**Kick-off: powered textile shoulder suit, right arm**

A rehabilitation laboratory wants a soft, worn exosuit for people with weak shoulder muscles. The right shoulder blade lifts off their ribs, and the arm can't be raised for long. The suit must steady the blade and help to lift the arm. Each suit is fitted to one person; we expect ten a year.

**The first wearer:** shoulder joints 183 mm either side of the middle, elbow 305 mm and palm 660 mm below the joint. Upper arm and forearm are 72 mm thick, the wrist 42 mm.

**What it must do**
- Press the blade to the ribs with at least 80 N, set by hand and measured.
- Raise the arm from hanging to at least 100°, at 40°/s or more.
- Carry 70% of the arm's weight (5.9 Nm with the arm level) plus 0.5 kg in the hand.
- Let the elbow bend 120°.
- Keep the steady pressure on the arm's skin under 5 kPa.
- Let the arm sink gently when power fails or someone hits the stop. The free left hand must reach a latching stop.

**Limits**
- At most 1 kg on the body, 5.5 kg in all.
- A low bench stands before the wearer. Anything standing on it gets 350 × 200 × 180 mm, plugs included, and M6 bolts; the laboratory drills the holes. It must stay put under a 200 N tug.
- The wearer may step 0.6 m in any direction, and must come free of anything off the body without a tool.
- Dry rooms, with one-hour sessions off the mains. The supply is 25 V.

**Cost:** parts and labour under €6,000 a suit.

**Our shop:** we are an orthopaedic workshop with sewing tables and a small machine room. One seamstress and one fitter do the work, and there is no budget for moulds.

**Design reasoning**

**What the shoulder asks for**

The arm's share is 5.9 Nm with the arm level. Half a kilogram at 660 mm adds 0.5 × 9.81 × 0.66 = 3.2 Nm, so the lift must give 9.1 Nm. The blade needs 80 N towards the ribs, whether or not the arm is being lifted. I therefore treat the suit as two modules on one vest, a stabiliser and a lift, and keep the lift's reaction off the blade's plate and shell.

**Where the motor goes**

A motor on the body needs no long transmission. But the active parts of a suitable motor weigh 655 g and its battery 370 g, which already exceeds the 1 kg allowed. The drive goes on the bench, and a 1.2 mm polyethylene tendon in a 5 mm lined sheath brings the pull to the arm. The price is friction. With 380° of bends at 0.07 and 126° over the outlet at 0.1, e^-0.68 leaves about half the pull.

**Lifting without crushing the joint**

A tendon laid over the shoulder would pull at about 50 mm from the joint. Then 9.1 Nm needs 182 N, most of it pressing the joint together. Instead, a sliding boom carries the outlet 130 mm above the joint's centre and 44 mm ahead of it, nearly in the arm's own plane. The lever is 48 mm with the arm down, 135 mm level and 137 mm at 105°. The level arm now needs 67 N.

The boom is aluminium tube, 14 mm with a 2 mm wall. At the peak pull of 106 N, 97 N acts across it at 105°, 115 mm from its barrel: 97 × 115 / 199 mm³ = 56 MPa, which 6061-T6 carries easily. The outlet is polished stainless steel with a 5 mm rim radius, because the tendon rubs there at every elevation.

**Holding the breastplate still**

The barrel belongs to a 4 mm nylon breastplate with a keel and three ribs, sewn to a pad. Four webbing ties hold it. The shoulder tie, which I estimate at 275 N at peak pull, runs through the pad strap to a stay inside the back panel. The stay passes the blade shell and ends at the left side panel, where the cross tie returns to the breastplate. The lift's reaction thus closes round the trunk.

The cross tie sees about 120 N. It doubles back through its lug, so its hook and loop takes 60 N, and 100 N at the breakaway link's 176 N. A length of 45 mm, 20 mm wide, would bear only 90 N, so it is 60 mm long, which bears 120 N.

**Gripping a tapered arm**

Two padded cuffs with silicone linings share the pull through link straps beside the elbow. Their linings cover 0.030 m². At a friction of 0.6 the rated 77 N asks for 77 / (0.6 × 0.030) = 4.3 kPa. The forearm cuff closes smaller than the forearm's swell, and a sling cups the elbow, so the grip isn't friction alone. A stiff nylon saddle on the upper cuff holds the load cell and the inertial sensor.

**Pressing the blade with one knob**

Three separate straps would need three adjustments, and would pull the plate askew if set unevenly. One 1 mm steel cord passes three anchors and six guides on a floating plate, and both ends wind onto a bought ratchet reel. Without friction, six strands at 30 N and about 35° give 6 × 30 × sin 35° = 103 N. The knob needs 2 × 30 N × 9.5 mm = 0.57 Nm. A load cell at the left anchor reads two strands.

Under the plate lie 10 mm of foam and a 2 mm perforated shell, formed to the blade and lined with felt. The plate is 2 mm phenolic laminate. Half the load on a 40 mm lever bends it to 2,000 / (110 × 2² / 6) = 27 MPa, so carbon would add cost without need.

**A drive that yields**

A small geared motor would be lighter, but its friction and reflected inertia resist an arm that has to sink. I use a direct 85 × 23 mm frameless motor with a 30 mm spool. Its rated 2.4 Nm gives 2.4 / 0.0156 = 154 N at the spool and 77 N at the cuff, or 10.4 Nm level against 9.1.

At 45°/s and the longest lever the shaft turns at 66 rpm, far below what 25 V allows. Two 6001 bearings carry the shaft, preloaded by a wave washer. The guard that takes the sheath's push is screwed to the motor's cap, so the tendon's force closes within the motor.

There is no holding brake. When power is cut, relay contacts put 1 Ω across the drive's rail and the motor brakes the falling arm.

If the arm is forced down against the motor, friction adds to the pull. A breakaway link of 160 N ±10% parts above the 106 N peak and below the load cell's 220 N. A bead on the tendon ends the lift at 105°. At 120° the raised arm would clear the boom by about 25 mm, and by less than 10 mm if the wearer hitches the shoulder by 25 mm. At 105° it clears the boom by about 45 mm. With the shoulder hitched, the bead ends the lift at about 103°; the axes of arm and boom then pass 74 mm apart, which leaves 74 - 40 - 7 = 27 mm.

**Fitting the bench space**

Motor, servo drive and battery stand in a row on a 10 mm aluminium base, which is also the heat sink of motor and drive. The control board bridges the battery. Beside it, the 72 mm board would stretch the 290 mm unit to 362 mm, over the limit.

**Ten a year, without moulds**

Panels and pads are cut, shaped on a form and sewn; straps are folded webbing; cuffs and linings are rolled from flat stock. Anchors, guides, saddle, guard and board carrier are printed in nylon powder, which gives tunnels and curved seats without tools. The shell is thermoformed PETG, and the plate is routed.

Motor housing, cap, spool, shaft and outlet are turned. The boom is sawn tube. Base, lid and foam pads are laser-cut, the base's small holes drilled. The box is filament-printed. Reel, motor, drive, battery, load cells, buckles, fans and connectors are bought.

**Leads, assembly and service**

The sheath and the arm's lead share a slack loop and a keeper on the vest that tears open at a jerk. The stabiliser's lead has a four-pin plug and the arm's a six-pin plug, so they can't be swapped. Wires to the lid have loops, so it can lie beside the open box.

The vest is sewn first; then the breastplate, anchors, boom and plate go on, and the cord is laced. The motor is built as a unit and bolted to the base before boards, box and lid. To part the wearer from the bench, the helper opens keeper and cuffs, frees the leads, loosens the thumb screw, pushes the boom in and gives it half a turn. Its key then passes a slot in the barrel, and the sheath lifts out.

**Check against the brief**

- Blade force: set at the knob and measured through two strands, but missed at 30 N. The 103 N leaves out friction. At 0.2 for steel on nylon, half a turn round the first anchor on each side passes e^-0.63 = 53%, so at most 2 × 30 × (1 + 2 × 0.53) × sin 35° = 71 N remains. The cord must be wound tighter, with its pull and the knob's torque worked out anew; strand angles and friction to be tested.
- Range: met on paper, 105°, or about 103° with the shoulder hitched by 25 mm; to be checked on the wearer.
- Speed: met on paper, 45°/s.
- Lift: not shown. On paper at least 10% is in hand over the range, if the sheath passes half the pull, but the weight of cuffs, saddle and load cell takes part of that. It must be added to the sum, and the sheath's loss measured.
- Elbow: about 140° with the present cuffs; 120° to be checked with the longer ones.
- Arm pressure: missed. Grip asks for 4.3 kPa at rated pull, but with the arm level half the pull also lifts the upper cuff, and 39 N over 70 × 71 mm adds about 8 kPa under the arm. Support alone needs 39 / (5,000 × 0.071) = 0.11 m, so the upper cuff must be longer still, but only under the arm, to leave the elbow's crook free, and a longer forearm cuff take more of the grip, both to be worked out.
- Gentle sinking: about 1.1 s from 105°, an estimate to be tested. At 92°/s, twice the lifting speed, it needs stronger braking than 1 Ω gives, to be worked out.
- Stop: latching met, reach missed after a full step. It sits on the lid's near side, about 670 mm from the left shoulder, but a 0.6 m step back puts it beyond arm's length. A second latching stop, in series, must go on the vest's left front, on a lead that unplugs by hand. Its housing, its place between the ties and the lead's slack are to be worked out.
- Mass: 0.66 kg worn and 4.66 kg in all, estimated; to be weighed.
- Bench space: met, 290 × 162 × 155 mm of the 350 × 200 × 180 mm, with the leads' plugs and stop button; the charger's plug has 38 mm left.
- 200 N tug: the base's ears take four M6 bolts; to be tested at the sheath gland and box wall.
- Step: about 0.7 m expected; to be tested.
- Tool-free parting: met.
- Supply: met, 25.2 V nominal.
- One-hour session: the pack holds 25.2 V × 3.5 Ah = 88 Wh; the draw over a session is still to be worked out, and to be tested.
- Cost: not costed; parts and labour must be priced against the €6,000 before release. Phenolic laminate, the bought reel, a single motor and mould-free processes serve it.

Two weak spots remain. Half the motor's pull is lost in friction. About 63 N pushes the boom inward at peak, and no stop resists it, only the hand-tightened thumb screw and friction in the barrel. A slip drops the raised arm, so the screw's tip must lock into a hole in the tube. The screw's travel, its grip on the pushed-in boom and the tube's strength at the hole are to be worked out.

The model that follows still lacks four changes: the longer cuffs, the stronger braking, the second stop and the boom's lock. All four hold up its release.

design.py (build123d, millimetres) builds the pieces and their assembly, and ends with product, the parts list, where each made piece names the folder of its shop programs. Its other words: bodies: what moves as one, the first standing still; joins: how the copies of a body hold; joints: a tree, each at 0 in the pose drawn; after: joints that move first; holds_by: the pair that keeps a setting, or hand, or load; stops: copies that meet at the end of a range; couples: gears, screws, belts and cables; cables: drawn only; order: each copy with the way it comes from, and how far; show: about six seconds of the product at work; stands: false if it is held, hung or bolted down; mounted: what a wall, door or bench holds; slack: loose by nature, but captive; yearly: how many are made in a year; spec: the ratings, loads, sizes and flows of such a product; turn: leaves its place by turning; drives: what moves each axis; tools: tool points with their payload. Part 1 of 4:

FILE: design.py
"""Textile shoulder exosuit: a vest with a dial-tightened shoulder-blade stabiliser, and a tendon that lifts the right arm."""
import math
from collections import namedtuple
from functools import cache

from build123d import *


UP = (Align.CENTER, Align.CENTER, Align.MIN)
DOWN = (Align.CENTER, Align.CENTER, Align.MAX)

# Wearer, who faces +y, from mid-thigh up. Rows: height, half width, half depth, squareness. Depths
TORSO = [(0, 122, 66, 0.03), (190, 138, 88, 0.03), (300, 144, 104, 0.03), (350, 148, 104, 0.03), (400, 151, 96, 0.03), (440, 154, 94, 0.03),
         (480, 147, 89, 0.03), (520, 128, 83, 0.03), (570, 138, 91, 0.035), (620, 145, 100, 0.04), (670, 144, 105, 0.04), (720, 144, 104, 0.045),
         (760, 154, 95, 0.05), (792, 172, 80, 0.05), (814, 172, 62, 0.04), (828, 142, 53, 0.03), (844, 112, 50, 0.02), (866, 83, 47, 0.01),
         (882, 62, 47, 0), (900, 55, 48, 0), (920, 55, 50, 0)]
BLADE_AT, BLADE_SPREAD, BLADE_RISE = (52, 690), (30, 66), 13  # the right blade's inner edge stands off the ribs
SHOULDER_X, SHOULDER_Z, SHOULDER_R, ARM_SPLAY = 183, 770, 44, 2.5
DELTOID, DELTOID_X = [(0, -120, 0), (94, -120, 0), (94, 55, 90), (0, 55, 0)], -50
SLEEVE_L, SLEEVE_R, ARM_R, BICEPS, ELBOW, ARM_L = 115, 38, 36, 190, 305, 568
FOREARM = [(ARM_R, 400), (31.5, 435), (29, 500), (21, ARM_L)]  # radius, and distance from the shoulder: it tapers from its swell to the wrist
HAND = [(18, 20, ARM_L - 10), (15, 27, 610), (13, 28, 660), (9, 22, 710), (5, 12, 735)]  # half thickness, half width, distance

# Vest. Edges are (x, z), seen from behind
CLOTH, BINDING_T, BINDING_W = 1, 0.4, 9
SEAM_Y, SEAM_LAP = 14, 10  # the panels end this far from the wearer's middle, and the side panels and yokes lap over them
NECKLINE = [(-84, 871), (-69, 862), (-52, 857), (-26, 849), (0, 846), (26, 849), (52, 857), (69, 862), (84, 871)]
HEM = [(-150, 529), (-114, 518), (-80, 508), (-40, 502), (0, 500), (40, 502), (80, 508), (114, 518), (150, 529)]
LEFT_ARMHOLE = [(-134, 850), (-122, 818), (-105, 780), (-98, 740), (-108, 695), (-132, 663), (-160, 640)]
RIGHT_ARMHOLE = [(134, 850), (124, 815), (112, 779), (112, 720), (118, 665), (132, 638), (160, 624)]
PAD_WING = [(105, 850, 0), (148, 850, 0), (148, 806, 20), (136, 788, 20), (105, 782, 0)]  # the back panel runs on under the shoulder pad, which is sewn to it
# The stay, 25 webbing inside the back panel, takes the shoulder tie's pull past the shell to the left side panel
STAY_AT, STAY_TURNS = (0, -16, 707), (-13, 13)  # its edges are seen square to its run: yaw, pitch
STAY_TOP = [(134, 146), (100, 113), (31, 41), (-40, -31), (-96, -82), (-150, -122)]
STAY_BOTTOM = [(156, 130), (123, 98), (50, 24), (-23, -50), (-82, -102), (-144, -153)]
FRONT_EDGE = [(82, 890, 0), (42, 785, 40), (42, 712, 10), (94, 705, 25), (94, 610, 35), (42, 600, 10), (42, 522, 0)]  # it spares the breast
FRONT_ARMHOLE = [(135, 890, 0), (135, 670, 40), (160, 625, 0)]
SIDE_PANEL_Z, YOKE_X = (528, 632), (84, 128)
SHOULDER_PAD = [(-5, 50, 6), (-29, -14, 40), (-26, -44, 8), (22, -32, 40), (49, 28, 8), (19, 54, 10)]  # corners from the post: x, y, radius
PAD_SEAM = ((-40, -20), (-40, -5))  # within this x and y its edge is sewn down, and not bound
PAD_STRAP = [(3, 48, 0), (-16, -21, 2), (7, -27, 2), (25, 42, 0)]
FRONT_PAD = [(-39, 35, 8), (2, 54, 10), (24, 33, 20), (100, 20, 40), (130, 34, 10), (150, 4, 14), (146, -28, 12), (30, -42, 14), (10, -77, 10), (-31, -69, 10), (-32, -2, 60)]  # under the shoulder anchor
SHOULDER_PAD_T, FRONT_PAD_T, PAD_BINDING_W = 5, 4, 3

# Blade shell, under the vest, from the dial's centre
SHELL = [(26, 76, 16), (-24, 56, 60), (-66, -4, 40), (-26, -62, 30), (36, -52, 12)]
BACKING = [(24, 85, 10), (-29, 63, 68), (-76, -4, 48), (-30, -71, 38), (36, -61, 8)]  # its margin beyond the shell is sewn to the back panel
SHELL_T, LINER_T = 2, 2
PERFORATION_D, PERFORATION_PITCH = 3, 12

# Straps. A fold is a straight run, then a bend: its angle (outward is positive), inner radius and skew
WEBBING, STRAP_W, TAB_W, LOOP_R, FOLD_R, TAIL = 1.5, 35, 20, 1.6, 2, 8
BAR_T, BAR_W, SLOT_W = 3, 4.5, 3.5  # the bar that a strap is looped round, and its slot
SHOULDER_STRAP = (12, [(46, -11, 30, -9), (18, -20, 25, -29), (25, -20, FOLD_R, 0)])  # the angle at which it leaves its bar, and its folds
UNDERARM_STRAP = (20, [(35, -27, 30, -24), (28, -25, 20, -29), (34, -20, 30, -45), (18, -3, 30, -24), (18, 0, 0, 0)])
FRONT_STRAP = (30, [(33, -24, 20, 6), (24, -17, 25, 5), (24, 0, 0, 0)])
ANCHOR_TAB = (16, [(19, -4, 5, 0), (11, 23, 15, -42), (20, 0, 0, 0)])
BUCKLE_L, BUCKLE_W, BUCKLE_H, BUCKLE_BARS = 20, 44, 5, 14
FASTENER_T = 2  # hook and loop, the two tapes pressed together; it bears 0.1 N/mm2 in shear
FRONT_TAIL = 26  # hook and loop: it sets the shoulder strap's length

# Chest closure: a strap sewn round the socket's bar, and one laced through the plug with a tail to pull
CHEST_STRAP = [(10, 40, WEBBING, 0), (7.2, -40, WEBBING, 0), (4, -90, WEBBING, 0), (3, -90, WEBBING, 0), (42, 0, 0, 0)]
CHEST_ADJUSTER = [(62, 90, WEBBING, 0), (3.9, -90, WEBBING, 0), (1.9, -90, WEBBING, 0), (5.45, -90, WEBBING, 0), (52, 0, 0, 0)]
CHEST_BUCKLES = [(7.9, 5, 15, 10.2), (11.5, 5, 12.6, 8.5)]  # torso row, height over the body, and how steeply strap and adjuster leave

# Pressure plate, from the dial's centre
PLATE_AT, PLATE_YAW, PLATE_T, PLATE_CHAMFER = (92, -111, 694), 26, 2, 0.6
PLATE = [(-80, 16, 40), (26, 83, 23), (51, 20, 150), (45, -73, 13), (-7, -66, 100), (-66, -37, 42)]
PLATE_PAD = [(-62, 12, 30), (-12, 62, 60), (28, 87, 8), (44, 20, 100), (43, -77, 10), (-18, -73, 22), (-56, -28, 30)]
PAD_T, PAD_GIVE, NUT_ROOM_D = 10, 3, 11
GUIDES = [(30, 35, 152), (-4, 52, -42), (-46, 13, 114), (-44, -19, -115), (0, -54, 53), (33, -33, -138)]  # screw and heading, in the cord's order
GUIDE = [(-13, 0, 5), (16, -12, 1), (13, 0, 30), (16, 12, 1)]
GUIDE_BASE, GUIDE_H, CHANNEL_X, CHANNEL_Z, CHANNEL_D = 2, 5.5, 7.5, 3.2, 2.2
GUIDE_RIM, GUIDE_FLUTES, FLUTE_D = 1, (9.6, 11.4), 0.8
PEG_D, PEG_HOLE_D, GUIDE_PEG_X, COLLAR_PEG_R, COLLAR_PEGS = 2.7, 3, 10, 20, 3
M3_CLEAR, M4_CLEAR, INSERT_D = 3.4, 4.5, 4
CORD_D = 1

# Dial: a bought cord reel, whose ratchet and clutch aren't drawn. Heights are above the plate
FLANGE_D, COLLAR_D, COLLAR_H, COLLAR_FLOOR, STITCH_HOLES, STITCH_R = 58, 39, 9, 2, 16, 26.5
HOUSING_D, HOUSING_BORE, HOUSING_FLOOR, HOUSING_TOP = 31, 25.6, 4, 17
PORT_ANGLE, PORT_Z, LUG_W = 79, 8.5, 4
REEL_D, REEL_CORE_D, REEL_Z, REEL_TOP, REEL_CHEEK, KNOT_R, KNOT_SPREAD = 24.6, 18, 4.1, 11.6, 1.2, 10.4, 18
KNOB_D, KNOB_Z, KNOB_TOP, KNOB_LIFT, HUB_D, HUB_Z, CAP_D, CAP_PLUG_D = 35, 14.5, 25, 4.2, 12, 5.8, 12, 10
KNOB_LOBES, SCOOP_ANGLE, SCOOP_OUT, SCOOP_R, SCOOP_DEEP, NOTCH_ANGLE, NOTCH_SIZE = 3, 65, 30, 22, 2.5, 5, (8, 4)
DIMPLE_ANGLE, DIMPLE_R, DIMPLE_SIZE = 50, 13, (1.5, 4)
POST_D, POST_HEAD_D, POST_HEAD_Z, POST_TOP, POST_THREAD_L = 7, 9, 21.8, 22.8, 7
DIAL_SLACK, DIAL_TURN = 720, 360  # let out from snug for dressing, and wound from snug to tight; a turn moves 120 of cord

# Anchors of the cord
LEFT_ANCHOR_AT, LEFT_ANCHOR_TURNS = (-97, -93.5, 725), (-22, 4, -11)  # yaw, pitch, spin
LEFT_ANCHOR = [(-31, 13, 6), (-31, -13, 6), (3, -46, 3), (28, 0, 60), (3, 46, 3)]
SLOT_ANGLE, SLOT_OUT, SLOT_ASIDE = 133, 27.8, 6.5
LUG = [(-11, BAR_T), (6, BAR_T), (6, 12.5), (0, 12.5)]
LUG_WIDTH, CELL_X, CELL_Z, CELL_SCREW_GRIP, CELL_SPACER = 24, 9, 8, 6, (6, 3.2, 3)
CELL_L, CELL_W, CELL_T, CELL_BOSS, RELIEF_L, LEAD_D = 19, 17, 7, 1, 28, 2.8
EYE_R, EYE_WIRE, EYE_OUT = 4, 2.4, 8
UNDERARM_AT, UNDERARM_TURNS, UNDERARM_SIZE, UNDERARM_BAR_X, UNDERARM_HOOK = (142, -55, 617), (60, -15, -61), (28, 56), 10.5, (-3.5, -7)
UNDERARM_CORNER, UNDERARM_RIM = 13, (1.2, 0.5)  # the bead along its edge: width and height
HOOK_R, HOOK_H, HOOD_R, TUNNEL_Z, TUNNEL = 4.5, 6.5, 7.5, 3.1, 1.8  # the neck that the cord runs round, and the hood that keeps it there when slack
SHOULDER_POST_AT = (13.92, 43.3, 7.5, 70)  # torso row, turn from the spine, height over the body, spin
BINDER_HEAD_D, BINDER_HEAD_H, BINDER_D, BINDER_L, BINDER_SCREW_L, BINDER_HOLE_D = 9.5, 1.6, 5, 7, 5, 5.4  # the post's binding screw

# Lift: the shoulder anchor, a breastplate from the top of the shoulder across the breastbone
CHEST_AT, ANCHOR_T, ANCHOR_INSET = (13.4, 148), 4, 2  # torso row and turn
KEEL_W, RIB_W = 18, 7
RIBS = [((14, 18), (-16, 24), (12, 10, 5)), ((26, 8), (-8, -58), (24, 16, -8)), ((36, 16), (126, 4), (18, 11, -4))]  # from the keel to the ties' lugs: start, end, heights of the crest
LEAD_CLIP, LEAD_CLIP_D, LEAD_CLIP_GAP = (35, 13), 4.5, 3  # in the second rib: the arm's lead is pressed in, and pulls out
ANCHOR_SEAMS, SEAM_HOLE_D = [((72, 18), (102, 15), 4), ((36, -34), (120, -24), 9), ((24, -41), (8, -64), 4), ((-25, -48), (-26, -2), 5)], 2  # from, to, holes
TIE_LUGS_AT = [(15, 125, 9, 134, 0), (11.3, 133, 9, -119, 0), (12.8, 191, 10, -48, 10), (13.65, 190, 10, 40, 3)]  # torso row, turn, height over the body, spin, dip
TIE_LUG, TIE_BAR_W = (28, 31, 6), 9
SHOULDER_TIE = (17, [(20, -28, 30, -4), (19, -16, 30, -7), (12, 0, 0, 0)])  # over the shoulder to pad strap and stay: it bears 275 N when the tendon pulls hardest
SIDE_TIE = (11, [(54, -25, 40, -55), (23, -11, 40, -55), (22, 0, 0, 0)])  # under the arm to the side panel
# Two inboard ties keep the plate from rolling outward. Each is drawn through its lug and laid back on its hook and loop, which halves the pull on that
CINCH_TAILS, CINCH_FASTENERS = (68, 55), (60, 45)  # lengths on the cross tie and the collar tie
CROSS_TIE = [(CINCH_TAILS[0], -180, LOOP_R, 0), (66, 26, 10, -10), (35, 14, 40, -34), (44, 14, 40, -43), (34, 30, 40, -45), (39, 0, 0, 0)]  # under the left arm to the side panel: 120 N
COLLAR_TIE = [(CINCH_TAILS[1], -180, LOOP_R, 0), (56, 22, 40, 20), (27, 0, 0, 0)]  # to the left shoulder's yoke: 60 N
# The keeper, on the left front panel, closes round sheath and lead with hook and loop, and tears open at a jerk
KEEPER_BASE, KEEPER_TAIL, KEEPER_AT = 36, 20, (8, 229, CLOTH, 192)
KEEPER = [(KEEPER_BASE, 90, WEBBING, 0), (4.5, 90, WEBBING, 0), (7, 90, WEBBING, 0), (1, -90, WEBBING, 0), (KEEPER_TAIL, 0, 0, 0)]

# The boom brings the tendon out over the shoulder joint, in the arm's own plane and 130 above it. It is pushed in for dressing
BOOM_AT, BOOM_YAW, BOOM_PITCH, BOOM_ROLL = (98, 78, 841), -21, 32, 115  # its tube's front end
BOOM_D, BOOM_BORE, BOOM_TRAVEL, BARREL_L, BARREL_D, BOOM_PLAY = 14, 10, 100, 60, 28, 0.4
BUSH_T, BUSH_L, BUSH_BORE = 3, 10, 6.4
# Given half a turn, the boom's key passes the barrel's slot, and the sheath lifts out of it: the whole drive then parts from the vest without a tool
KEY_W, KEY_R, KEY_PLAY, BARREL_SLOT_ANGLE = 5, 10.5, 0.6, 28  # the slot lies square to the tendon's mean pull
CLAMP_Z, CLAMP_ANGLE, CLAMP_BOSS_D, CLAMP_BOSS_H, M4_INSERT = -33, -45, 12, 15, (6, 4, 5)
FERRULE_D, FERRULE_L, FERRULE_SEAT, SHEATH_D, TENDON_D = 6, 12, 10, 5, 1.2
MOUTH_D, MOUTH_L, MOUTH_BORE, MOUTH_R, MOUTH_Z, MOUTH_REACH = 9.8, 14, 3, 5, 2, 12  # the tendon's line crosses the boom's axis so far beyond the tube
COWL_D, COWL_T, COWL_GAP = 28, 3, 2  # the gap over the mouth's rim passes the tendon, but not its bead
COWL_SLOT = 10.2  # in its collar: it passes the mouth's spigot, but not the boom
BEAD_D, BEAD_OUT = 16, 95  # from the cuff's fork. Knotted on the tendon for each wearer, it ends the lift while the arm is 25 clear of the boom, even with the shoulder hitched by 25
WEAK_LINK_D, WEAK_LINK_L, WEAK_LINK_EYE = 8, 18, 15

CUFF_T, LINING_T, CUFF_GRIP, CUFF_WRAP = 4, 1, 0.3, 350
CUFF_TAB_W, CUFF_TAB_WRAP, FASTENER_WRAP = 50, 110, 50
ARM_CUFF_W, ARM_CUFF_WORN, CUFF_TRAVEL = 70, 165, 265  # worn: its middle, from the shoulder
FOREARM_CUFF_R, FOREARM_CUFF_W, FOREARM_CUFF_WORN = 29.5, 80, 460  # closed on the taper, it is a fifth smaller than the forearm's swell and can't ride over it
SLING_W, SLING_WRAP, SLING_WORN = 30, 220, ELBOW + 25  # it cups the bent elbow from below, and keeps the link straps on its axis
SADDLE_WRAP, SADDLE_TURN, SADDLE_L, SADDLE_T, SADDLE_DECK = 116, 8, 64, 4, 46  # it is turned outward, clear of the ribs
SEAM_ANGLE, SEAM_HOLES, SEAM_PITCH = 52, 7, 8  # the saddle is sewn to the cuff, so that no metal lies on the skin
FORK_Y, FORK_Z, FORK_R, FORK_W, FORK_GAP, FORK_PIN_D = 53, -13, 5.5, 14, 6, 4
POD_SIZE, POD_ANGLE, POD_SCREWS = (24, 28, 7), 34, 18  # beside the fork, out of the forearm's way
LINK_STRAP, LINK_W, LINK_LAP = [(185, -3, 30, 0), (78, 3, 30, 0), (59, 0, 0, 0)], 25, 40  # one on each side of the elbow, where bending it doesn't slacken them
LIFT_RANGE, CELL_SWING = 105, {60: -22, 90: -30, 105: -31}  # degrees; the load cell's swing at each elevation
RATED_TORQUE, PEAK_TORQUE, TENDON_YIELD = 2.4, 3.3, 0.5  # of the motor, as the drive limits it; what sheath (380 degrees at 0.07) and mouth (126 at 0.1) let through

# Drive box, on a low bench before the wearer's free hand. Heights are above the base plate
BOX_AT, BOX_L, BOX_W, BOX_H, BOX_WALL, BOX_R, BASE_T, LID_T, FOOT_H = (-330, 290), 240, 160, 110, 3, 10, 10, 3, 5  # the base is the heat sink of motor and drive
BENCH_BOLTS, BENCH_BOLT_D, EAR_W = (258, 100), 6.6, 18  # M6
BOX_SCREWS, BOSS_D, FEET = (224, 144), 10, (180, 130)
MOTOR_X, MOTOR_D, MOTOR_H, MOTOR_FLOOR, STATOR_Z = -58, 100, 52, 11, 18
SPIGOT_D, SPIGOT_H, MOTOR_FOOT_R, CAP_SCREW_R, CAP_T, CAP_SPIGOT = 30, 3, 30, 46.2, 11, 2
BEARING_ID, BEARING_OD, BEARING_W, BEARING_ROOM_D, LOWER_BEARING_Z, UPPER_BEARING_Z = 12, 28, 8, 22, 3, 51
SHAFT_SHOULDER_D, ROTOR_SHOULDER_D, SHAFT_TOP, MAGNET_D, MAGNET_SUNK = 16, 54, 89, 6, 2.5
ROD_THREAD_L, ROD_DRILLED = 8, 11  # M5, for the rod that guides the rotor past the stator as it goes in
SPOOL_Z, SPOOL_D, SPOOL_W, SPOOL_FLANGE_D, SPOOL_CHEEK, SPOOL_HUB_D, SPOOL_HUB_H, KNOT_HOLE_D = 65, 30, 10, 38, 2, 22, 7, 2
GUARD_D, GUARD_TOP, GUARD_ROOF, GUARD_SCREW_R, GUARD_REACH, GUARD_BARREL_D, ENCODER_SCREWS = 48, 92.5, 5, 28, 46, 12, 26
LEAD_HOLE_R, PHASE_ANGLES, PHASE_HOLE_D, HALL_HOLE_D = 36.5, (-10, 10, 30), 4, 6
DRIVE_X, DRIVE_SIZE, DRIVE_SCREWS = 17, (40, 60, 14), (32, 52)
PACK_X, PACK_SIZE, PACK_PLAY = 73, (69, 135, 19.2), 1  # over its sleeve and protection board
PACK_PAD_T, PACK_Z = 4, 3  # the pad, squeezed by a quarter, takes up the pack's tolerance and keeps the base's heat from it
CARRIER_SCREWS, CARRIER_T, BOARD_Z = (44, 143), 3, 31
BOARD_X, BOARD_SIZE, BOARD_SCREWS = 71, (72, 112, 1.6), (62, 102)
BOARD_PLUGS = {"battery": (-29, 36), "drive": (-29, 21), "link": (-30, 6), "cell": (-30, -12), "arm": (-30, -32), "stop": (18, 8), "fan 1": (30, -6), "fan 2": (30, 8)}
DRIVE_PLUGS = {"phases": (-13, 0), "power": (13, 11), "link": (13, -11), "halls": (0, -13), "encoder": (0, 13)}
FANS_Y, FAN_Z, SOCKETS_Y, SOCKET_Z, JACK_AT, STOP_AT, SWITCH_AT = (-28, 28), 72, (-40, 48), 80, (60, 70), (-22, 54), (18, 46)
SOCKET_HOLE_D, GLAND_HOLE_D, JACK_HOLE_D, STOP_HOLE_D, SWITCH_HOLE = 12.2, 12.2, 8.2, 16.2, (19.2, 12.9)
VENTS, VENT_PITCH, VENT_SIZE = 12, 6, (3, 40)

DECK_Z, MOTOR_TOP = FOOT_H + BASE_T, MOTOR_H + CAP_T
TENDON_Y, TENDON_Z = (SPOOL_D + TENDON_D) / 2, SPOOL_Z + SPOOL_CHEEK + SPOOL_W / 2
SPOOL_TOP = SPOOL_Z + SPOOL_W + 2 * SPOOL_CHEEK + SPOOL_HUB_H
PIN_Z, SPOOL_KNOT_R = SPOOL_TOP - SPOOL_HUB_H / 2, SPOOL_D / 2 + 1.5
ARM_CUFF_R = ARM_R - CUFF_GRIP
SADDLE_R, FOREARM_OUT_R = (r + LINING_T + CUFF_T for r in (ARM_CUFF_R, FOREARM_CUFF_R))
FRONT_PAD_LIFT = CLOTH + BINDING_T
ANCHOR_LIFT = FRONT_PAD_LIFT + FRONT_PAD_T
BOOM_L, PACK_TOP = COWL_T + BARREL_L + BOOM_TRAVEL - BUSH_T, PACK_Z + PACK_SIZE[2]
SHOULDER_PAD_TOP = CLOTH + SHOULDER_PAD_T
BAR_OVER = LOOP_R + WEBBING / 2  # from a bar's middle to that of the strap on it

# Bought units
FRAMELESS_MOTOR_OD = 85  # stator's outer diameter
FRAMELESS_MOTOR_STACK = 23  # length of the lamination stack
FRAMELESS_MOTOR_LEN = 34  # stator's length over both end windings
FRAMELESS_MOTOR_GAP_D = 63  # stator's inner diameter
FRAMELESS_MOTOR_GAP = 0.6  # air gap between rotor and stator
FRAMELESS_MOTOR_BORE = 51  # rotor's bore
FRAMELESS_MOTOR_RIM = 2.2  # bare rim on the stack's end faces, outside the windings
FRAMELESS_MOTOR_SLOTS = 18  # stator slots
FRAMELESS_MOTOR_POLES = 20  # rotor poles
FRAMELESS_MOTOR_HALL = 3  # Hall sensors, hung from a board over the upper windings down to the rotor's magnets; 0 if none
FRAMELESS_MOTOR_BOARD = 2.5  # height that the sensor board adds at +z
FRAMELESS_MOTOR_WIRE = 2  # phase lead's outer diameter
FAN_S = 40  # side of the square frame
FAN_T = 10  # depth of the frame
FAN_P = 32  # pitch of the four screw holes
FAN_HOLE = 3.5  # screw hole
FAN_FL = 5  # thickness of each of the two flanges
FAN_BORE = 37.4  # air duct's inner diameter
FAN_HUB = 21  # rotor hub's diameter
FAN_BLADES = 7  # blades
FAN_ARMS = 3  # struts that hold the motor
FAN_ARM = 2  # depth of the struts
FAN_WIRE = 1.2  # lead's outer diameter
EMERGENCY_STOP_D = 16  # threaded body in the hole
EMERGENCY_STOP_COLLAR = 20  # collar diameter
EMERGENCY_STOP_COLLAR_H = 5  # collar height
EMERGENCY_STOP_HEAD = 30  # mushroom head diameter
EMERGENCY_STOP_HEAD_H = 14  # head height
EMERGENCY_STOP_RISE = 27  # head's top above the panel
EMERGENCY_STOP_TRAVEL = 4  # travel to the latch
EMERGENCY_STOP_PANEL = 2  # panel thickness that the ring is drawn for
EMERGENCY_STOP_MAX_PANEL = 3.5  # thickest panel
EMERGENCY_STOP_NUT = 20  # fixing ring diameter
EMERGENCY_STOP_NUT_H = 4  # fixing ring height
EMERGENCY_STOP_DEEP = 28  # depth behind the panel's front, without solder tabs
EMERGENCY_STOP_BLOCK_W = 8.8  # width of one contact block
EMERGENCY_STOP_BLOCK_L = 17.8  # length of the contact blocks
EMERGENCY_STOP_BLOCKS = 2  # contact blocks side by side
EMERGENCY_STOP_TERM_W = 2.8  # solder tab's width
EMERGENCY_STOP_TERM_T = 0.5  # solder tab's thickness
EMERGENCY_STOP_TERM_L = 6  # solder tab's length
THUMB_SCREW_D = 4  # thread diameter, major
THUMB_SCREW_PITCH = 0.7  # thread pitch, coarse
THUMB_SCREW_L = 10  # length under the collar
THUMB_SCREW_HEAD = 16  # head diameter
THUMB_SCREW_K = 3.5  # height of the knurled disc
THUMB_SCREW_H = 9.5  # height over the seat, with the collar
THUMB_SCREW_COLLAR = 8  # collar diameter
THUMB_SCREW_N = 46  # grooves of the knurl
SPRING_PIN_D = 3  # nominal diameter: that of the drilled hole
SPRING_PIN_L = 20  # length
SPRING_PIN_WALL = 0.6  # wall thickness
SPRING_PIN_CHAMFER = 0.6  # length of the tapered ends
SPRING_PIN_SLOT = 0.36  # slot width, fitted
SIDE_RELEASE_BUCKLE_STRAP = 38  # width of the strap
SIDE_RELEASE_BUCKLE_W = 43.5  # width
SIDE_RELEASE_BUCKLE_H = 8.5
SIDE_RELEASE_BUCKLE_L = 63  # length, closed
SIDE_RELEASE_BUCKLE_SOCKET = 41  # length of the socket
SIDE_RELEASE_BUCKLE_SLOT = 4  # length of a strap slot
SIDE_RELEASE_BUCKLE_BAR = 4  # width of a strap bar
SIDE_RELEASE_BUCKLE_WALL = 1.5  # wall over the prongs
SIDE_RELEASE_BUCKLE_RING = 7.5  # length of the socket's closed mouth
WAVE_WASHER_OD, WAVE_WASHER_ID, WAVE_WASHER_T, WAVE_WASHER_HIGH = 27.6, 23, 0.3, 1.4
PLUG_L, PIN_D = 35, 1
GX12_4, GX12_6 = (4, 45, False), (5, 0, True)  # pins on the 5.4 circle, the first one's angle, and whether one stands in the middle
GLAND_NUT = (12, 18, 5)
M3_WASHER, M3_NUT, M4_LOCK_NUT = (7, 3.2, 0.5), (3, 5.5, 2.4), (4, 7, 5)
INNER_RING_D, OUTER_RING_BORE, BALL_RIB, ENCODER_T, POD_SEAT = 17.1, 17.7, 0.8, 1.6, 2


def facing(at, yaw, pitch=0, spin=0):
    """A place whose z points out of the wearer's back, turned to the right by yaw and up by pitch."""
    return Pos(at) * Rot(0, 0, yaw) * Rot(90 - pitch, 0, 0) * Rot(0, 0, spin)


def point(place, x=0, y=0, z=0):
    return (place * Pos(x, y, z)).position


def polar(radius, angle):
    return radius * math.cos(math.radians(angle)), radius * math.sin(math.radians(angle))


def corners(size):
    return [(i * size[0] / 2, j * size[1] / 2) for i in (-1, 1) for j in (-1, 1)]


def rounded(outline):
    """A face from its corners (x, y, radius)."""
    face = Face(Wire.make_polygon([c[:2] for c in outline]))
    for x, y, radius in outline:
        if radius:
            face = face.fillet_2d(radius, [face.vertices().sort_by_distance((x, y, 0))[0]])
    return face if face.normal_at().Z > 0 else -face


def bounded(*curves):
    """A face from curves through points, joined end to end by straight lines."""
    edges = [Edge.make_spline([Vector(p) for p in curve]) for curve in curves]
    return Face(Wire(edges + [Edge.make_line(a[-1], b[0]) for a, b in zip(curves, curves[1:] + curves[:1])]))


def torso_point(row, turn):
    """A point of the wearer's trunk: row counts up the table, turn goes from the spine round the right side."""
    rows = [[2 * a - b for a, b in zip(*TORSO[:2])], *TORSO, [2 * a - b for a, b in zip(*TORSO[:-3:-1])]]
    first = min(int(row), len(TORSO) - 2)
    t, q = row - first, math.radians(turn)
    blend = ((1 - t) ** 3, 3 * t**3 - 6 * t * t + 4, -3 * t**3 + 3 * t * t + 3 * t + 1, t**3)
    z, wide, deep, square = (sum(w * r[i] for w, r in zip(blend, rows[first:])) / 6 for i in range(4))
    x = wide * (math.sin(q) + square * math.sin(3 * q)) / (1 - square)
    y = -deep * (math.cos(q) - square * math.cos(3 * q)) / (1 - square)
    blade = math.exp(-(((x - BLADE_AT[0]) / BLADE_SPREAD[0]) ** 2) - ((z - BLADE_AT[1]) / BLADE_SPREAD[1]) ** 4)
    return Vector(x, y - BLADE_RISE * blade * (y < 0), z)


def over_torso(row, turn, lift):
    here = torso_point(row, turn)
    normal = (torso_point(row, turn + 0.01) - here).cross(torso_point(row + 0.001, turn) - here).normalized()
    return here + normal * lift


def perch(row, turn, lift, spin=0):
    """A place that lies flat on the body, lift above it."""
    at = over_torso(row, turn, lift)
    normal = over_torso(row, turn, lift + 1) - at
    return Plane(at, x_dir=Vector(0, 0, 1).cross(normal), z_dir=normal).location * Rot(0, 0, spin)


@cache
def skin(lift, turn):
    """The half of the trunk's surface about that turn, lift above the body."""
    return Face.make_surface_from_array_of_points([[over_torso(6 + row / 4, turn - step, lift) for step in range(-90, 91, 3)] for row in range(50)], tol=0.02)


def between(x, y, z):
    return Solid.make_box(x[1] - x[0], y[1] - y[0], z[1] - z[0], Plane((x[0], y[0], z[0])))


def grown(outline, by):
    return Face(outline.outer_wire().offset_2d(by), [hole.offset_2d(-by) for hole in outline.inner_wires()])


# Cloth that follows the body is trimmed to an outline, seen along its place's z, and ends at the floor; darts aren't drawn
Pattern = namedtuple("Pattern", "outline place floor turn lift thickness")


def draped(pattern):
    """The piece, in its pattern's place."""
    inner, outer = (pattern.place.inverse() * skin(pattern.lift + t, pattern.turn) for t in (0, pattern.thickness))
    blank = Plane.XY.offset(pattern.floor) * pattern.outline
    with BuildPart() as cloth:
        extrude(blank, 220, dir=(0, 0, 1))
        split(bisect_by=outer, keep=Keep.BOTTOM)
        split(bisect_by=inner, keep=Keep.TOP)
    return cloth.part


def fold_places(folds):
    """For each fold of a strap that starts along x, five places on its middle line, from the bend's start to its end."""
    place, out = Location(), []
    for run, angle, radius, skew in folds:
        start, r = place * Pos(run, 0, 0) * Rot(0, 0, skew), math.copysign(radius + WEBBING / 2, angle)
        drift = -r * math.radians(angle) * math.tan(math.radians(skew))
        out.append([start * Pos(0, drift * k / 4, r) * Rot(0, -angle * k / 4, 0) * Pos(0, 0, -r) * Rot(0, 0, -skew) for k in range(5)])
        place = out[-1][-1]
    return out


def strap(folds, width):
    """Webbing, run by run and bend by bend."""

    def across(place, skew):
        return place * Rot(0, 0, skew) * Plane.YZ.location * Face.make_rect(width / math.cos(math.radians(skew)), WEBBING)

    last, lengths = across(Location(), 0), []
    for (_, angle, radius, skew), places in zip(folds, fold_places(folds)):
        sections = [across(place, skew) for place in places]
        lengths.append(Solid.make_loft([last.outer_wire(), sections[0].outer_wire()], ruled=True))
        if skew:
            lengths.append(Solid.make_loft([s.outer_wire() for s in sections]))
        elif angle:
            side = math.copysign(1, angle)
            axis = Axis((0, 0, side * (radius + WEBBING / 2)), (0, -side, 0)).located(places[0])
            lengths.append(Solid.revolve(sections[0], abs(angle), axis))
        last = sections[-1]
    with BuildPart() as webbing:
        add(lengths)
    return webbing.part


def under_run(leave, bar_w=BAR_W):
    """How far a loop's lower layer runs on before it meets the upper one, which leaves the bar at that angle."""
    q = math.radians(leave)
    return bar_w - BAR_T / 2 + (2 * BAR_OVER * math.cos(q) - WEBBING - 0.1) / math.sin(q)


def loop(leave, tail, bar_w):
    """Folds from a strap's tail, round its bar and away."""
    return [(tail, leave, FOLD_R, 0), (under_run(leave, bar_w), -180, LOOP_R, 0), (bar_w - BAR_T / 2, -leave, FOLD_R, 0)]


def looped(leave, folds, tail=TAIL, bar_w=BAR_W):
    """All the folds of a strap; one that ends in a bend is looped round a second bar there."""
    last = -folds[-1][1]
    return loop(leave, tail, bar_w) + folds + ([(BAR_W - BAR_T / 2, -180, LOOP_R, 0), (under_run(last), last, FOLD_R, 0), (TAIL, 0, 0, 0)] if last else [])


def cinched(bar, folds):
    """The place of a strap whose first fold takes it round the bar, its tail on top."""
    return bar * Pos(0, 0, -BAR_OVER) * Rot(180, 0, 0) * fold_places(folds)[0][-1].inverse()


def on_bar(bar, leave, tail=TAIL, bar_w=BAR_W):
    """The place of a strap that is looped round the bar."""
    return bar * Pos(0, 0, BAR_OVER) * fold_places(loop(leave, tail, bar_w))[1][-1].inverse()


def over_bar(bar, folds, tilt, past, above):
    """The place of a strap whose third fold turns it down behind a buckle's bar; that fold starts so far past and above the bar's middle."""
    return bar * Rot(0, tilt, 0) * Pos(-past, 0, above) * Rot(0, 0, 180) * fold_places(folds)[2][0].inverse()


def strap_slot(width):
    """The room that a looped strap needs behind a bar whose round edge lies on the y axis."""
    return Solid.make_box(SLOT_W + BAR_T / 2, width + 1.5, 4 * BAR_T, Plane((-SLOT_W - BAR_T / 2, -(width + 1.5) / 2, -2 * BAR_T))).cut(
        Solid.make_cylinder(BAR_T / 2, width + 2, Plane.XZ.offset(-width / 2 - 1)))


def turned(profile):
    """A solid of revolution about z from its (radius, z) corners."""
    with BuildPart() as solid:
        with BuildSketch(Plane.XZ):
            Polygon(*profile, align=None)
        revolve(axis=Axis.Z)
    return solid.part


# Places
ON_BACK, ON_FRONT, ON_SIDE = Plane.XZ.location, Rot(0, 0, 180) * Plane.XZ.location, Plane.YZ.location
ON_STAY = facing(STAY_AT, *STAY_TURNS)
ON_PLATE = facing(PLATE_AT, PLATE_YAW)
ON_GUIDES = [ON_PLATE * Pos(x, y, 0) * Rot(0, 0, heading) for x, y, heading in GUIDES]
ON_LEFT_ANCHOR = facing(LEFT_ANCHOR_AT, *LEFT_ANCHOR_TURNS)
LEFT_BARS = [Rot(0, 0, side * SLOT_ANGLE) * Pos(SLOT_OUT, -side * SLOT_ASIDE, BAR_T / 2) for side in (1, -1)]
ON_SHOULDER_STRAP = on_bar(ON_LEFT_ANCHOR * LEFT_BARS[0], SHOULDER_STRAP[0])
ON_SHOULDER_BUCKLE = ON_SHOULDER_STRAP * fold_places(looped(*SHOULDER_STRAP))[-3][0] * Pos(BUCKLE_BARS / 2, 0, -BAR_OVER)
ON_CHEST_BUCKLES = [perch(row, 180, lift) * Pos(SIDE_RELEASE_BUCKLE_SOCKET - SIDE_RELEASE_BUCKLE_L / 2, 0, 0) for row, lift, *_ in CHEST_BUCKLES]
SOCKET_BAR = Rot(0, 0, 180) * Pos(SIDE_RELEASE_BUCKLE_SOCKET - SIDE_RELEASE_BUCKLE_BAR / 2, 0, SIDE_RELEASE_BUCKLE_H / 2)
PLUG_BAR = Pos(SIDE_RELEASE_BUCKLE_L - SIDE_RELEASE_BUCKLE_SOCKET - 1.5 * SIDE_RELEASE_BUCKLE_BAR - SIDE_RELEASE_BUCKLE_SLOT, 0, SIDE_RELEASE_BUCKLE_H / 2)
ON_CHEST_STRAPS = [over_bar(place * SOCKET_BAR, CHEST_STRAP, tilts[2], 1.15, 3.75) for place, tilts in zip(ON_CHEST_BUCKLES, CHEST_BUCKLES)]
ON_CHEST_ADJUSTERS = [over_bar(place * PLUG_BAR, CHEST_ADJUSTER, tilts[3], 1.1, 4.5) for place, tilts in zip(ON_CHEST_BUCKLES, CHEST_BUCKLES)]
BUCKLE_BAR_PLACES = [Rot(0, 0, turn) * Pos(BUCKLE_BARS / 2, 0, 0) for turn in (0, 180)]
ON_FRONT_STRAP = on_bar(ON_SHOULDER_BUCKLE * BUCKLE_BAR_PLACES[0], FRONT_STRAP[0], FRONT_TAIL)
ON_UNDERARM = facing(UNDERARM_AT, *UNDERARM_TURNS)
UNDERARM_BAR, UNDERARM_HOOK_PLACE = Pos(UNDERARM_BAR_X, 0, BAR_T / 2), Pos(*UNDERARM_HOOK, 1) * Rot(0, 0, 30)
ON_PAD, ON_POST = perch(*SHOULDER_POST_AT[:3]), perch(*SHOULDER_POST_AT)
ON_CHEST = perch(*CHEST_AT, ANCHOR_LIFT)
ON_TIE_BARS = [perch(*at) * Rot(0, dip, 0) for *at, dip in TIE_LUGS_AT]
RIB_PLANES = [Plane((*a, 0), x_dir=Vector(b) - Vector(a), z_dir=(Vector(b) - Vector(a)).cross(Vector(0, 0, 1))) for a, b, _ in RIBS]
LEAD_CLIP_PLACE = RIB_PLANES[1].location * Pos(*LEAD_CLIP)
ON_KEEPER = perch(*KEEPER_AT) * Pos(-KEEPER_BASE / 2, 0, WEBBING / 2 - 0.3)
ON_BOOM = Pos(BOOM_AT) * Rot(0, 0, BOOM_YAW) * Rot(0, 90 - BOOM_PITCH, 0) * Rot(0, 0, BOOM_ROLL)  # z along it, x away from the chest
ON_CLAMP = ON_BOOM * Pos(0, 0, CLAMP_Z) * Rot(0, 0, CLAMP_ANGLE) * Rot(0, 90, 0)
ON_KEY = ON_BOOM * Rot(0, 0, BARREL_SLOT_ANGLE + 180)
ON_ARMS = [Pos(side * SHOULDER_X, 0, SHOULDER_Z) * Rot(0, -side * ARM_SPLAY, 0) for side in (1, -1)]
ON_CUFF, ON_SLING, ON_FOREARM_CUFF = (ON_ARMS[0] * Pos(0, 0, -worn - CUFF_TRAVEL) for worn in (ARM_CUFF_WORN, SLING_WORN, FOREARM_CUFF_WORN))
TAB_ENDS = [-90 + side * (CUFF_TAB_WRAP - FASTENER_WRAP) / 2 for side in (-1, 1)]
LINK_TURNS = [0, 180]
LINK_STRAP_PLACE = Plane((SADDLE_R + WEBBING / 2 - 0.2, 0, LINK_LAP - ARM_CUFF_W / 2), x_dir=(0, 0, -1), z_dir=(1, 0, 0)).location
FORK_PIN, CELL_HANG = Pos(0, FORK_Y, FORK_Z) * Rot(0, 90, 0), EYE_OUT + EYE_R - (EYE_WIRE + FORK_PIN_D) / 2
ARM_CELL = Plane((0, FORK_Y, FORK_Z + CELL_HANG), x_dir=(0, 0, 1), z_dir=(0, -1, 0)).location  # it hangs on the pin by an eye
ON_POD = Rot(0, 0, -POD_ANGLE) * Plane((0, SADDLE_DECK, FORK_Z), x_dir=(1, 0, 0), z_dir=(0, 1, 0)).location
ON_CELLS = [ON_LEFT_ANCHOR * Pos(CELL_X, 0, CELL_Z), ON_CUFF * ARM_CELL]
ON_EYES = [ON_CELLS[0] * Pos(CELL_L + 2 * CELL_BOSS, 0, 0), ON_CELLS[1] * Rot(90, 0, 0) * Rot(0, 0, 180)]
ON_WEAK_LINK, ON_BEAD = (ON_CELLS[1] * Pos(x, 0, 0) * Rot(0, 90, 0) for x in (CELL_L + 2 * CELL_BOSS, BEAD_OUT - CELL_HANG))
ON_RELIEFS = [cell * Pos(CELL_L / 2, -CELL_W / 2, 0) * Rot(90, 0, 0) for cell in ON_CELLS]
ON_DECK = Pos(*BOX_AT, DECK_Z) * Rot(0, 0, 180)
ON_MOTOR = ON_DECK * Pos(MOTOR_X, 0, 0)
ON_STATOR = ON_MOTOR * Pos(0, 0, STATOR_Z) * Rot(0, 0, 180)
GUARD_SOCKET = Pos(-GUARD_REACH, TENDON_Y, TENDON_Z) * Rot(0, -90, 0)
FAN_PLACES = [Pos(BOX_L / 2 - BOX_WALL, y, FAN_Z) * Rot(0, 90, 0) for y in FANS_Y]
SOCKET_PLACES = [Pos(BOX_WALL - BOX_L / 2, y, SOCKET_Z) * Rot(0, -90, 0) for y in SOCKETS_Y]
GLAND_PLACE = Pos(BOX_WALL - BOX_L / 2, TENDON_Y, TENDON_Z) * Rot(0, -90, 0)
JACK_PLACE = Pos(JACK_AT[0], -BOX_W / 2, JACK_AT[1]) * Rot(90, 0, 0)
ON_STOP, ON_SWITCH = (ON_DECK * Pos(*at, BOX_H + LID_T) for at in (STOP_AT, SWITCH_AT))
ON_BOARD = ON_DECK * Pos(BOARD_X, 0, BOARD_Z)
MOTOR_FOOT_HOLES = [polar(MOTOR_FOOT_R, 45 + 90 * k) for k in range(4)]
CAP_HOLES = [polar(CAP_SCREW_R, 45 + 90 * k) for k in range(4)]
GUARD_HOLES = [polar(GUARD_SCREW_R, angle) for angle in (90, 210, 330)]
LEAD_HOLES = [(*polar(LEAD_HOLE_R, angle), PHASE_HOLE_D) for angle in PHASE_ANGLES] + [(-LEAD_HOLE_R, 0, HALL_HOLE_D)]
DRIVE_HOLES = [(DRIVE_X + x, y) for x, y in corners(DRIVE_SCREWS)]
CARRIER_HOLES = [(PACK_X + x, y) for x, y in corners(CARRIER_SCREWS)]
GUIDE_PEG_HOLES = [(x + polar(GUIDE_PEG_X, heading)[0], y + polar(GUIDE_PEG_X, heading)[1]) for x, y, heading in GUIDES]
COLLAR_PEG_HOLES = [polar(COLLAR_PEG_R, 360 * k / COLLAR_PEGS) for k in range(COLLAR_PEGS)]




def shoulder_ball(room=0):
    with BuildPart() as shoulder:
        with BuildSketch(Plane.XZ):
            with BuildLine():
                ball = CenterArc((0, 0), SHOULDER_R + room, -3, 93)
                Polyline(ball @ 1, (0, -SLEEVE_L - room), (SLEEVE_R + room, -SLEEVE_L - room), ball @ 0)
            make_face()
        revolve(axis=Axis.Z)
    return shoulder.part


def make_wearer_shoulder():
    ball = shoulder_ball()
    with BuildPart() as shoulder:
        revolve(Plane.YZ.offset(DELTOID_X) * rounded(DELTOID), Axis((DELTOID_X, 0, 0), (0, 0, 1)))  # the slope of the shoulder
        add(ball, mode=Mode.INTERSECT)
    return shoulder.part


def make_wearer_arm():
    with BuildPart() as arm:
        with BuildSketch(Plane.XZ):
            with BuildLine():
                FilletPolyline((SLEEVE_R - 0.5, -SLEEVE_L), (ARM_R, -BICEPS), *[(r, -down) for r, down in FOREARM], (0, -ARM_L), radius=8)
                Polyline((0, -ARM_L), (0, -SLEEVE_L), (SLEEVE_R - 0.5, -SLEEVE_L))
            make_face()
        revolve(axis=Axis.Z)
        for thick, wide, down in HAND:
            with BuildSketch(Plane.XY.offset(-down)):
                Ellipse(thick, wide)
        loft()
    return arm.part


def make_wearer():
    girths = [Wire([Edge.make_spline([torso_point(row / 3, 180 + 5 * k) for k in range(72)], periodic=True, parameters=list(range(73)))]) for row in range(3 * len(TORSO) - 2)]
    socket = shoulder_ball(0.2)
    under_shell = ON_PLATE * draped(PATTERNS["shell liner"]._replace(outline=grown(rounded(SHELL), 1), thickness=2 * (SHELL_T + LINER_T)))
    with BuildPart() as trunk:
        add(Solid.make_loft(girths))
        add([place * socket for place in ON_ARMS], mode=Mode.SUBTRACT)
        add(between((SHOULDER_X - SHOULDER_R + 2, 250), (3, 150), (SHOULDER_Z - SLEEVE_L, 880)), mode=Mode.SUBTRACT)  # where the right arm swings
        add(under_shell, mode=Mode.SUBTRACT)  # the flesh gives under the shell
    return trunk.part


# Vest


def box_outline(x, y):
    return Pos(sum(x) / 2, sum(y) / 2) * Face.make_rect(x[1] - x[0], y[1] - y[0])


def punched(outline, spots):
    return Face(outline.outer_wire(), [Pos(spot) * Wire.make_circle(BINDER_HOLE_D / 2) for spot in spots])


def back_binding(edge, dx, dz):
    """Tape along one edge of the back panel, as far as the side panels and yokes."""
    return Pattern(bounded(edge, [(x + dx * BINDING_W, z + dz * BINDING_W) for x, z in edge[::-1]]), ON_BACK, SEAM_Y + SEAM_LAP, 0, CLOTH, BINDING_T)


def front_patterns(side, hand):
    """A front panel, and the tapes along its two edges."""
    panel = rounded(FRONT_EDGE + [(FRONT_ARMHOLE[-1][0], FRONT_EDGE[-1][1], 0)] + FRONT_ARMHOLE[::-1])
    rim = panel.cut(Face(panel.outer_wire().offset_2d(-BINDING_W, kind=Kind.INTERSECTION))).face()
    by_arm = box_outline((FRONT_ARMHOLE[0][0] - 15, 200), (SIDE_PANEL_Z[0] + BINDING_W, 900))
    over_neck = box_outline((0, 200), (NECKLINE[0][1], 900))
    outlines = {"panel": panel, "binding": rim.cut(by_arm, over_neck).face(), "armhole binding": rim.intersect(by_arm).face().cut(over_neck).face()}
    return {f"{side} front {name}": Pattern(outline if hand < 0 else outline.mirror(Plane.YZ), ON_FRONT, SEAM_Y + SEAM_LAP * taped, 180, CLOTH * taped, BINDING_T if taped else CLOTH)
            for (name, outline), taped in zip(outlines.items(), (0, 1, 1))}


LAP = (-SEAM_Y - SEAM_LAP, SEAM_Y + SEAM_LAP)
PATTERNS = {
    "back panel": Pattern(bounded(NECKLINE, RIGHT_ARMHOLE, HEM[::-1], LEFT_ARMHOLE[::-1]).fuse(-rounded(PAD_WING)).clean().face(), ON_BACK, SEAM_Y, 0, 0, CLOTH),
    "back stay": Pattern(bounded(STAY_TOP[::-1], STAY_BOTTOM), ON_STAY, 0, 0, -WEBBING, WEBBING),
    "neck binding": back_binding(NECKLINE, 0, -1),
    "hem binding": back_binding(HEM, 0, 1),
    "left armhole binding": back_binding(LEFT_ARMHOLE, 0.9, -0.4),
    "right armhole binding": back_binding(RIGHT_ARMHOLE, -0.8, -0.4),
    **front_patterns("right", 1),
    **front_patterns("left", -1),
    "side panel": Pattern(box_outline(LAP, SIDE_PANEL_Z), ON_SIDE, 100, 90, CLOTH, CLOTH),
    "shoulder yoke": Pattern(box_outline(YOKE_X, LAP), Location(), 810, 90, CLOTH, CLOTH),
    "shoulder pad": Pattern(rounded(SHOULDER_PAD), ON_PAD, -40, 90, CLOTH, SHOULDER_PAD_T),
    "pad binding": Pattern(rounded(SHOULDER_PAD).cut(grown(rounded(SHOULDER_PAD), -PAD_BINDING_W), box_outline(*PAD_SEAM)).face(), ON_PAD, -40, 90, SHOULDER_PAD_TOP, BINDING_T),
    "pad strap": Pattern(punched(rounded(PAD_STRAP), [(0, 0)]), ON_PAD, -30, 90, SHOULDER_PAD_TOP, WEBBING),
    "front pad": Pattern(rounded(FRONT_PAD), ON_CHEST, -55, 180, FRONT_PAD_LIFT, FRONT_PAD_T),
    "shell backing": Pattern(rounded(BACKING), ON_PLATE, -40, 0, -CLOTH, CLOTH),
    "blade shell": Pattern(rounded(SHELL), ON_PLATE, -31, 0, -CLOTH - SHELL_T, SHELL_T),
    "shell liner": Pattern(rounded(SHELL), ON_PLATE, -36, 0, -CLOTH - SHELL_T - LINER_T, LINER_T),
}


def make_back_panel():
    return draped(PATTERNS["back panel"])


def make_back_stay():
    return draped(PATTERNS["back stay"])


def make_neck_binding():
    return draped(PATTERNS["neck binding"])


def make_hem_binding():
    return draped(PATTERNS["hem binding"])


def make_left_armhole_binding():
    return draped(PATTERNS["left armhole binding"])


def make_right_armhole_binding():
    return draped(PATTERNS["right armhole binding"])


def make_right_front_panel():
    return draped(PATTERNS["right front panel"])

def make_right_front_binding():
    return draped(PATTERNS["right front binding"])


def make_right_front_armhole_binding():
    return draped(PATTERNS["right front armhole binding"])


def make_left_front_panel():
    return draped(PATTERNS["left front panel"])


def make_left_front_binding():
    return draped(PATTERNS["left front binding"])


def make_left_front_armhole_binding():
    return draped(PATTERNS["left front armhole binding"])


def make_side_panel():
    return draped(PATTERNS["side panel"])


def make_shoulder_yoke():
    return draped(PATTERNS["shoulder yoke"])


def make_shoulder_pad():
    return draped(PATTERNS["shoulder pad"])


def make_pad_binding():
    return draped(PATTERNS["pad binding"])


def make_pad_strap():
    return draped(PATTERNS["pad strap"])


def make_front_pad():
    return draped(PATTERNS["front pad"])


def make_shell_backing():
    return draped(PATTERNS["shell backing"])


def make_shell_liner():
    return draped(PATTERNS["shell liner"])


def perforations():
    inside, grid = grown(rounded(SHELL), -2 * PERFORATION_D), range(-8 * PERFORATION_PITCH, 8 * PERFORATION_PITCH, PERFORATION_PITCH)
    return [(x, y) for x in grid for y in grid if inside.is_inside((x, y, 0))]


def make_blade_shell():  # its step wraps the blade's inner edge and lower tip
    blank, holes = draped(PATTERNS["blade shell"]), perforations()
    with BuildPart() as shell:
        add(blank)
        with BuildSketch():
            with Locations(holes):
                Circle(PERFORATION_D / 2)
        extrude(amount=PATTERNS["blade shell"].floor, mode=Mode.SUBTRACT)
    return shell.part


def make_shoulder_strap():
    return strap(looped(*SHOULDER_STRAP), STRAP_W)


def make_underarm_strap():
    return strap(looped(*UNDERARM_STRAP), STRAP_W)


def make_front_strap():
    return strap(looped(*FRONT_STRAP, FRONT_TAIL), STRAP_W)


def make_chest_strap():
    return strap(CHEST_STRAP, SIDE_RELEASE_BUCKLE_STRAP)


def make_chest_adjuster():
    return strap(CHEST_ADJUSTER, SIDE_RELEASE_BUCKLE_STRAP)


def make_anchor_tab():
    return strap(looped(*ANCHOR_TAB), TAB_W)


def make_buckle():
    slots = [place * strap_slot(STRAP_W) for place in BUCKLE_BAR_PLACES]
    with BuildPart() as buckle:
        with BuildSketch():
            RectangleRounded(BUCKLE_L + 8, BUCKLE_W, 3)
        extrude(amount=BUCKLE_H / 2, both=True)
        fillet(buckle.edges().filter_by(Plane.XY), 1)
        with Locations((0, 0, BAR_T), (0, 0, -BAR_T)):
            Box(BUCKLE_L + 8, STRAP_W + 1.5, BAR_T, mode=Mode.SUBTRACT)  # the bars lie lower than the cheeks
        with Locations((BUCKLE_L / 2 + 2, 0, 0), (-BUCKLE_L / 2 - 2, 0, 0)):
            Box(4, STRAP_W + 1.5, BUCKLE_H, mode=Mode.SUBTRACT)
        add(slots, mode=Mode.SUBTRACT)
    return buckle.part


# Stabiliser


def make_pressure_plate():
    with BuildPart() as plate:
        extrude(rounded(PLATE), -PLATE_T)
        chamfer(plate.faces().sort_by(Axis.Z)[-1].edges(), PLATE_CHAMFER)  # the strands bend over this edge
        with Locations([guide[:2] for guide in GUIDES]):
            Hole(M4_CLEAR / 2)
        with Locations(GUIDE_PEG_HOLES + COLLAR_PEG_HOLES):
            Hole(PEG_HOLE_D / 2)
        Hole(M3_CLEAR / 2)
    return plate.part


def make_plate_pad():
    with BuildPart() as pad:
        extrude(rounded(PLATE_PAD), PAD_T)
        with Locations([(0, 0)] + [guide[:2] for guide in GUIDES]):
            Hole(NUT_ROOM_D / 2)
    return pad.part


def make_cord_guide():
    with BuildPart() as guide:
        extrude(rounded(GUIDE), GUIDE_H)
        with BuildSketch(Plane.XZ):  # low at the screw, high over the cord
            Polygon((-6, 0), (16, 0), (16, 1.5), (12, GUIDE_H), (5.5, GUIDE_H), (0, GUIDE_BASE + GUIDE_RIM), (-6, GUIDE_BASE + GUIDE_RIM), align=None)
        extrude(amount=15, both=True, mode=Mode.INTERSECT)
        with BuildSketch(Plane.XY.offset(GUIDE_BASE)):  # the seat of the screw, and the window between the cheeks
            Circle(4.1)
            Polygon((0, -3.5), (CHANNEL_X + 0.6, -6.6), (CHANNEL_X + 0.6, 6.6), (0, 3.5), align=None)
        extrude(amount=GUIDE_H, mode=Mode.SUBTRACT)
        with Locations(Location((CHANNEL_X, 0, CHANNEL_Z), (90, 0, 0))):
            Cylinder(CHANNEL_D / 2, 30, mode=Mode.SUBTRACT)
        with Locations([Location((x, 0, GUIDE_H), (90, 0, 0)) for x in GUIDE_FLUTES]):  # flutes along the bridge
            Cylinder(FLUTE_D / 2, 30, mode=Mode.SUBTRACT)
        for side in (-1, 1):  # flared mouths
            with Locations(Location((CHANNEL_X, side * 7.4, CHANNEL_Z), (-side * 90, 0, 0))):
                Cone(CHANNEL_D / 2, CHANNEL_D / 2 + 0.6, 2, align=UP, mode=Mode.SUBTRACT)
        Hole(M4_CLEAR / 2)
        with Locations((GUIDE_PEG_X, 0, 0)):
            Cylinder(PEG_D / 2, PLATE_T - 0.2, align=DOWN)
    return guide.part


def make_dial_collar():
    bore, ring = HOUSING_D / 2 + 0.25, COLLAR_D / 2
    blank = turned([(M3_CLEAR / 2, 0), (FLANGE_D / 2, 0), (FLANGE_D / 2, 1.2), (STITCH_R - 1.5, 1.6), (ring + 1.5, 3.4), (ring, 5.5), (ring, COLLAR_H - 1),
                    (ring - 1, COLLAR_H), (bore + 0.5, COLLAR_H), (bore, COLLAR_H - 0.5), (bore, COLLAR_FLOOR), (M3_CLEAR / 2, COLLAR_FLOOR)])
    with BuildPart() as collar:
        add(blank)
        with PolarLocations(STITCH_R, STITCH_HOLES, start_angle=90):
            Hole(0.7)
        with Locations((0, 0, COLLAR_FLOOR)):
            Box(HOUSING_D + 4, LUG_W + 0.4, COLLAR_H, align=UP, mode=Mode.SUBTRACT)  # keyways for the housing's lugs
        with Locations([Rot(0, 0, side * PORT_ANGLE) * Pos(ring, 0, PORT_Z - 2.5) for side in (-1, 1)]):
            Box(10, 4, COLLAR_H, align=UP, mode=Mode.SUBTRACT)  # the cord's ways out
        with Locations(COLLAR_PEG_HOLES):
            Cylinder(PEG_D / 2, PLATE_T - 0.2, align=DOWN)
    return collar.part


def make_reel_housing():
    wall, bore, post, head = HOUSING_D / 2, HOUSING_BORE / 2, POST_D / 2, POST_HEAD_D / 2
    blank = turned([(0, COLLAR_FLOOR), (wall - 0.5, COLLAR_FLOOR), (wall, COLLAR_FLOOR + 0.5), (wall, HOUSING_TOP), (bore, HOUSING_TOP), (bore, HOUSING_FLOOR),
                    (post, HOUSING_FLOOR), (post, POST_HEAD_Z), (head, POST_HEAD_Z), (head, POST_TOP), (0, POST_TOP)])
    with BuildPart() as housing:
        add(blank)
        with Locations((wall, 0, COLLAR_FLOOR), (-wall, 0, COLLAR_FLOOR)):
            Box(3.4, LUG_W, COLLAR_H - COLLAR_FLOOR, align=UP)
        with Locations([Rot(0, 0, side * PORT_ANGLE) * Pos(wall, 0, PORT_Z) * Rot(0, 90, 0) for side in (-1, 1)]):
            Cylinder(1.5, 8, mode=Mode.SUBTRACT)
        with Locations((0, 0, COLLAR_FLOOR)):
            Cylinder(1.5, POST_THREAD_L, align=UP, mode=Mode.SUBTRACT)  # M3
    return housing.part


def make_reel_spool():
    bore, hub, rim, core = POST_D / 2 + 0.1, HUB_D / 2 + 0.1, REEL_D / 2, REEL_CORE_D / 2
    blank = turned([(bore, REEL_Z), (rim, REEL_Z), (rim, REEL_Z + REEL_CHEEK), (core, REEL_Z + REEL_CHEEK), (core, REEL_TOP - REEL_CHEEK),
                    (rim, REEL_TOP - REEL_CHEEK), (rim, REEL_TOP), (hub, REEL_TOP), (hub, HUB_Z), (bore, HUB_Z)])
    with BuildPart() as spool:
        add(blank)
        with Locations([(*polar(KNOT_R, side * PORT_ANGLE + step), REEL_TOP) for side in (-1, 1) for step in (0, KNOT_SPREAD)]):
            Hole(0.8, REEL_CHEEK)  # each end of the cord goes up through one hole and down the next, and is knotted under the cheek
    return spool.part
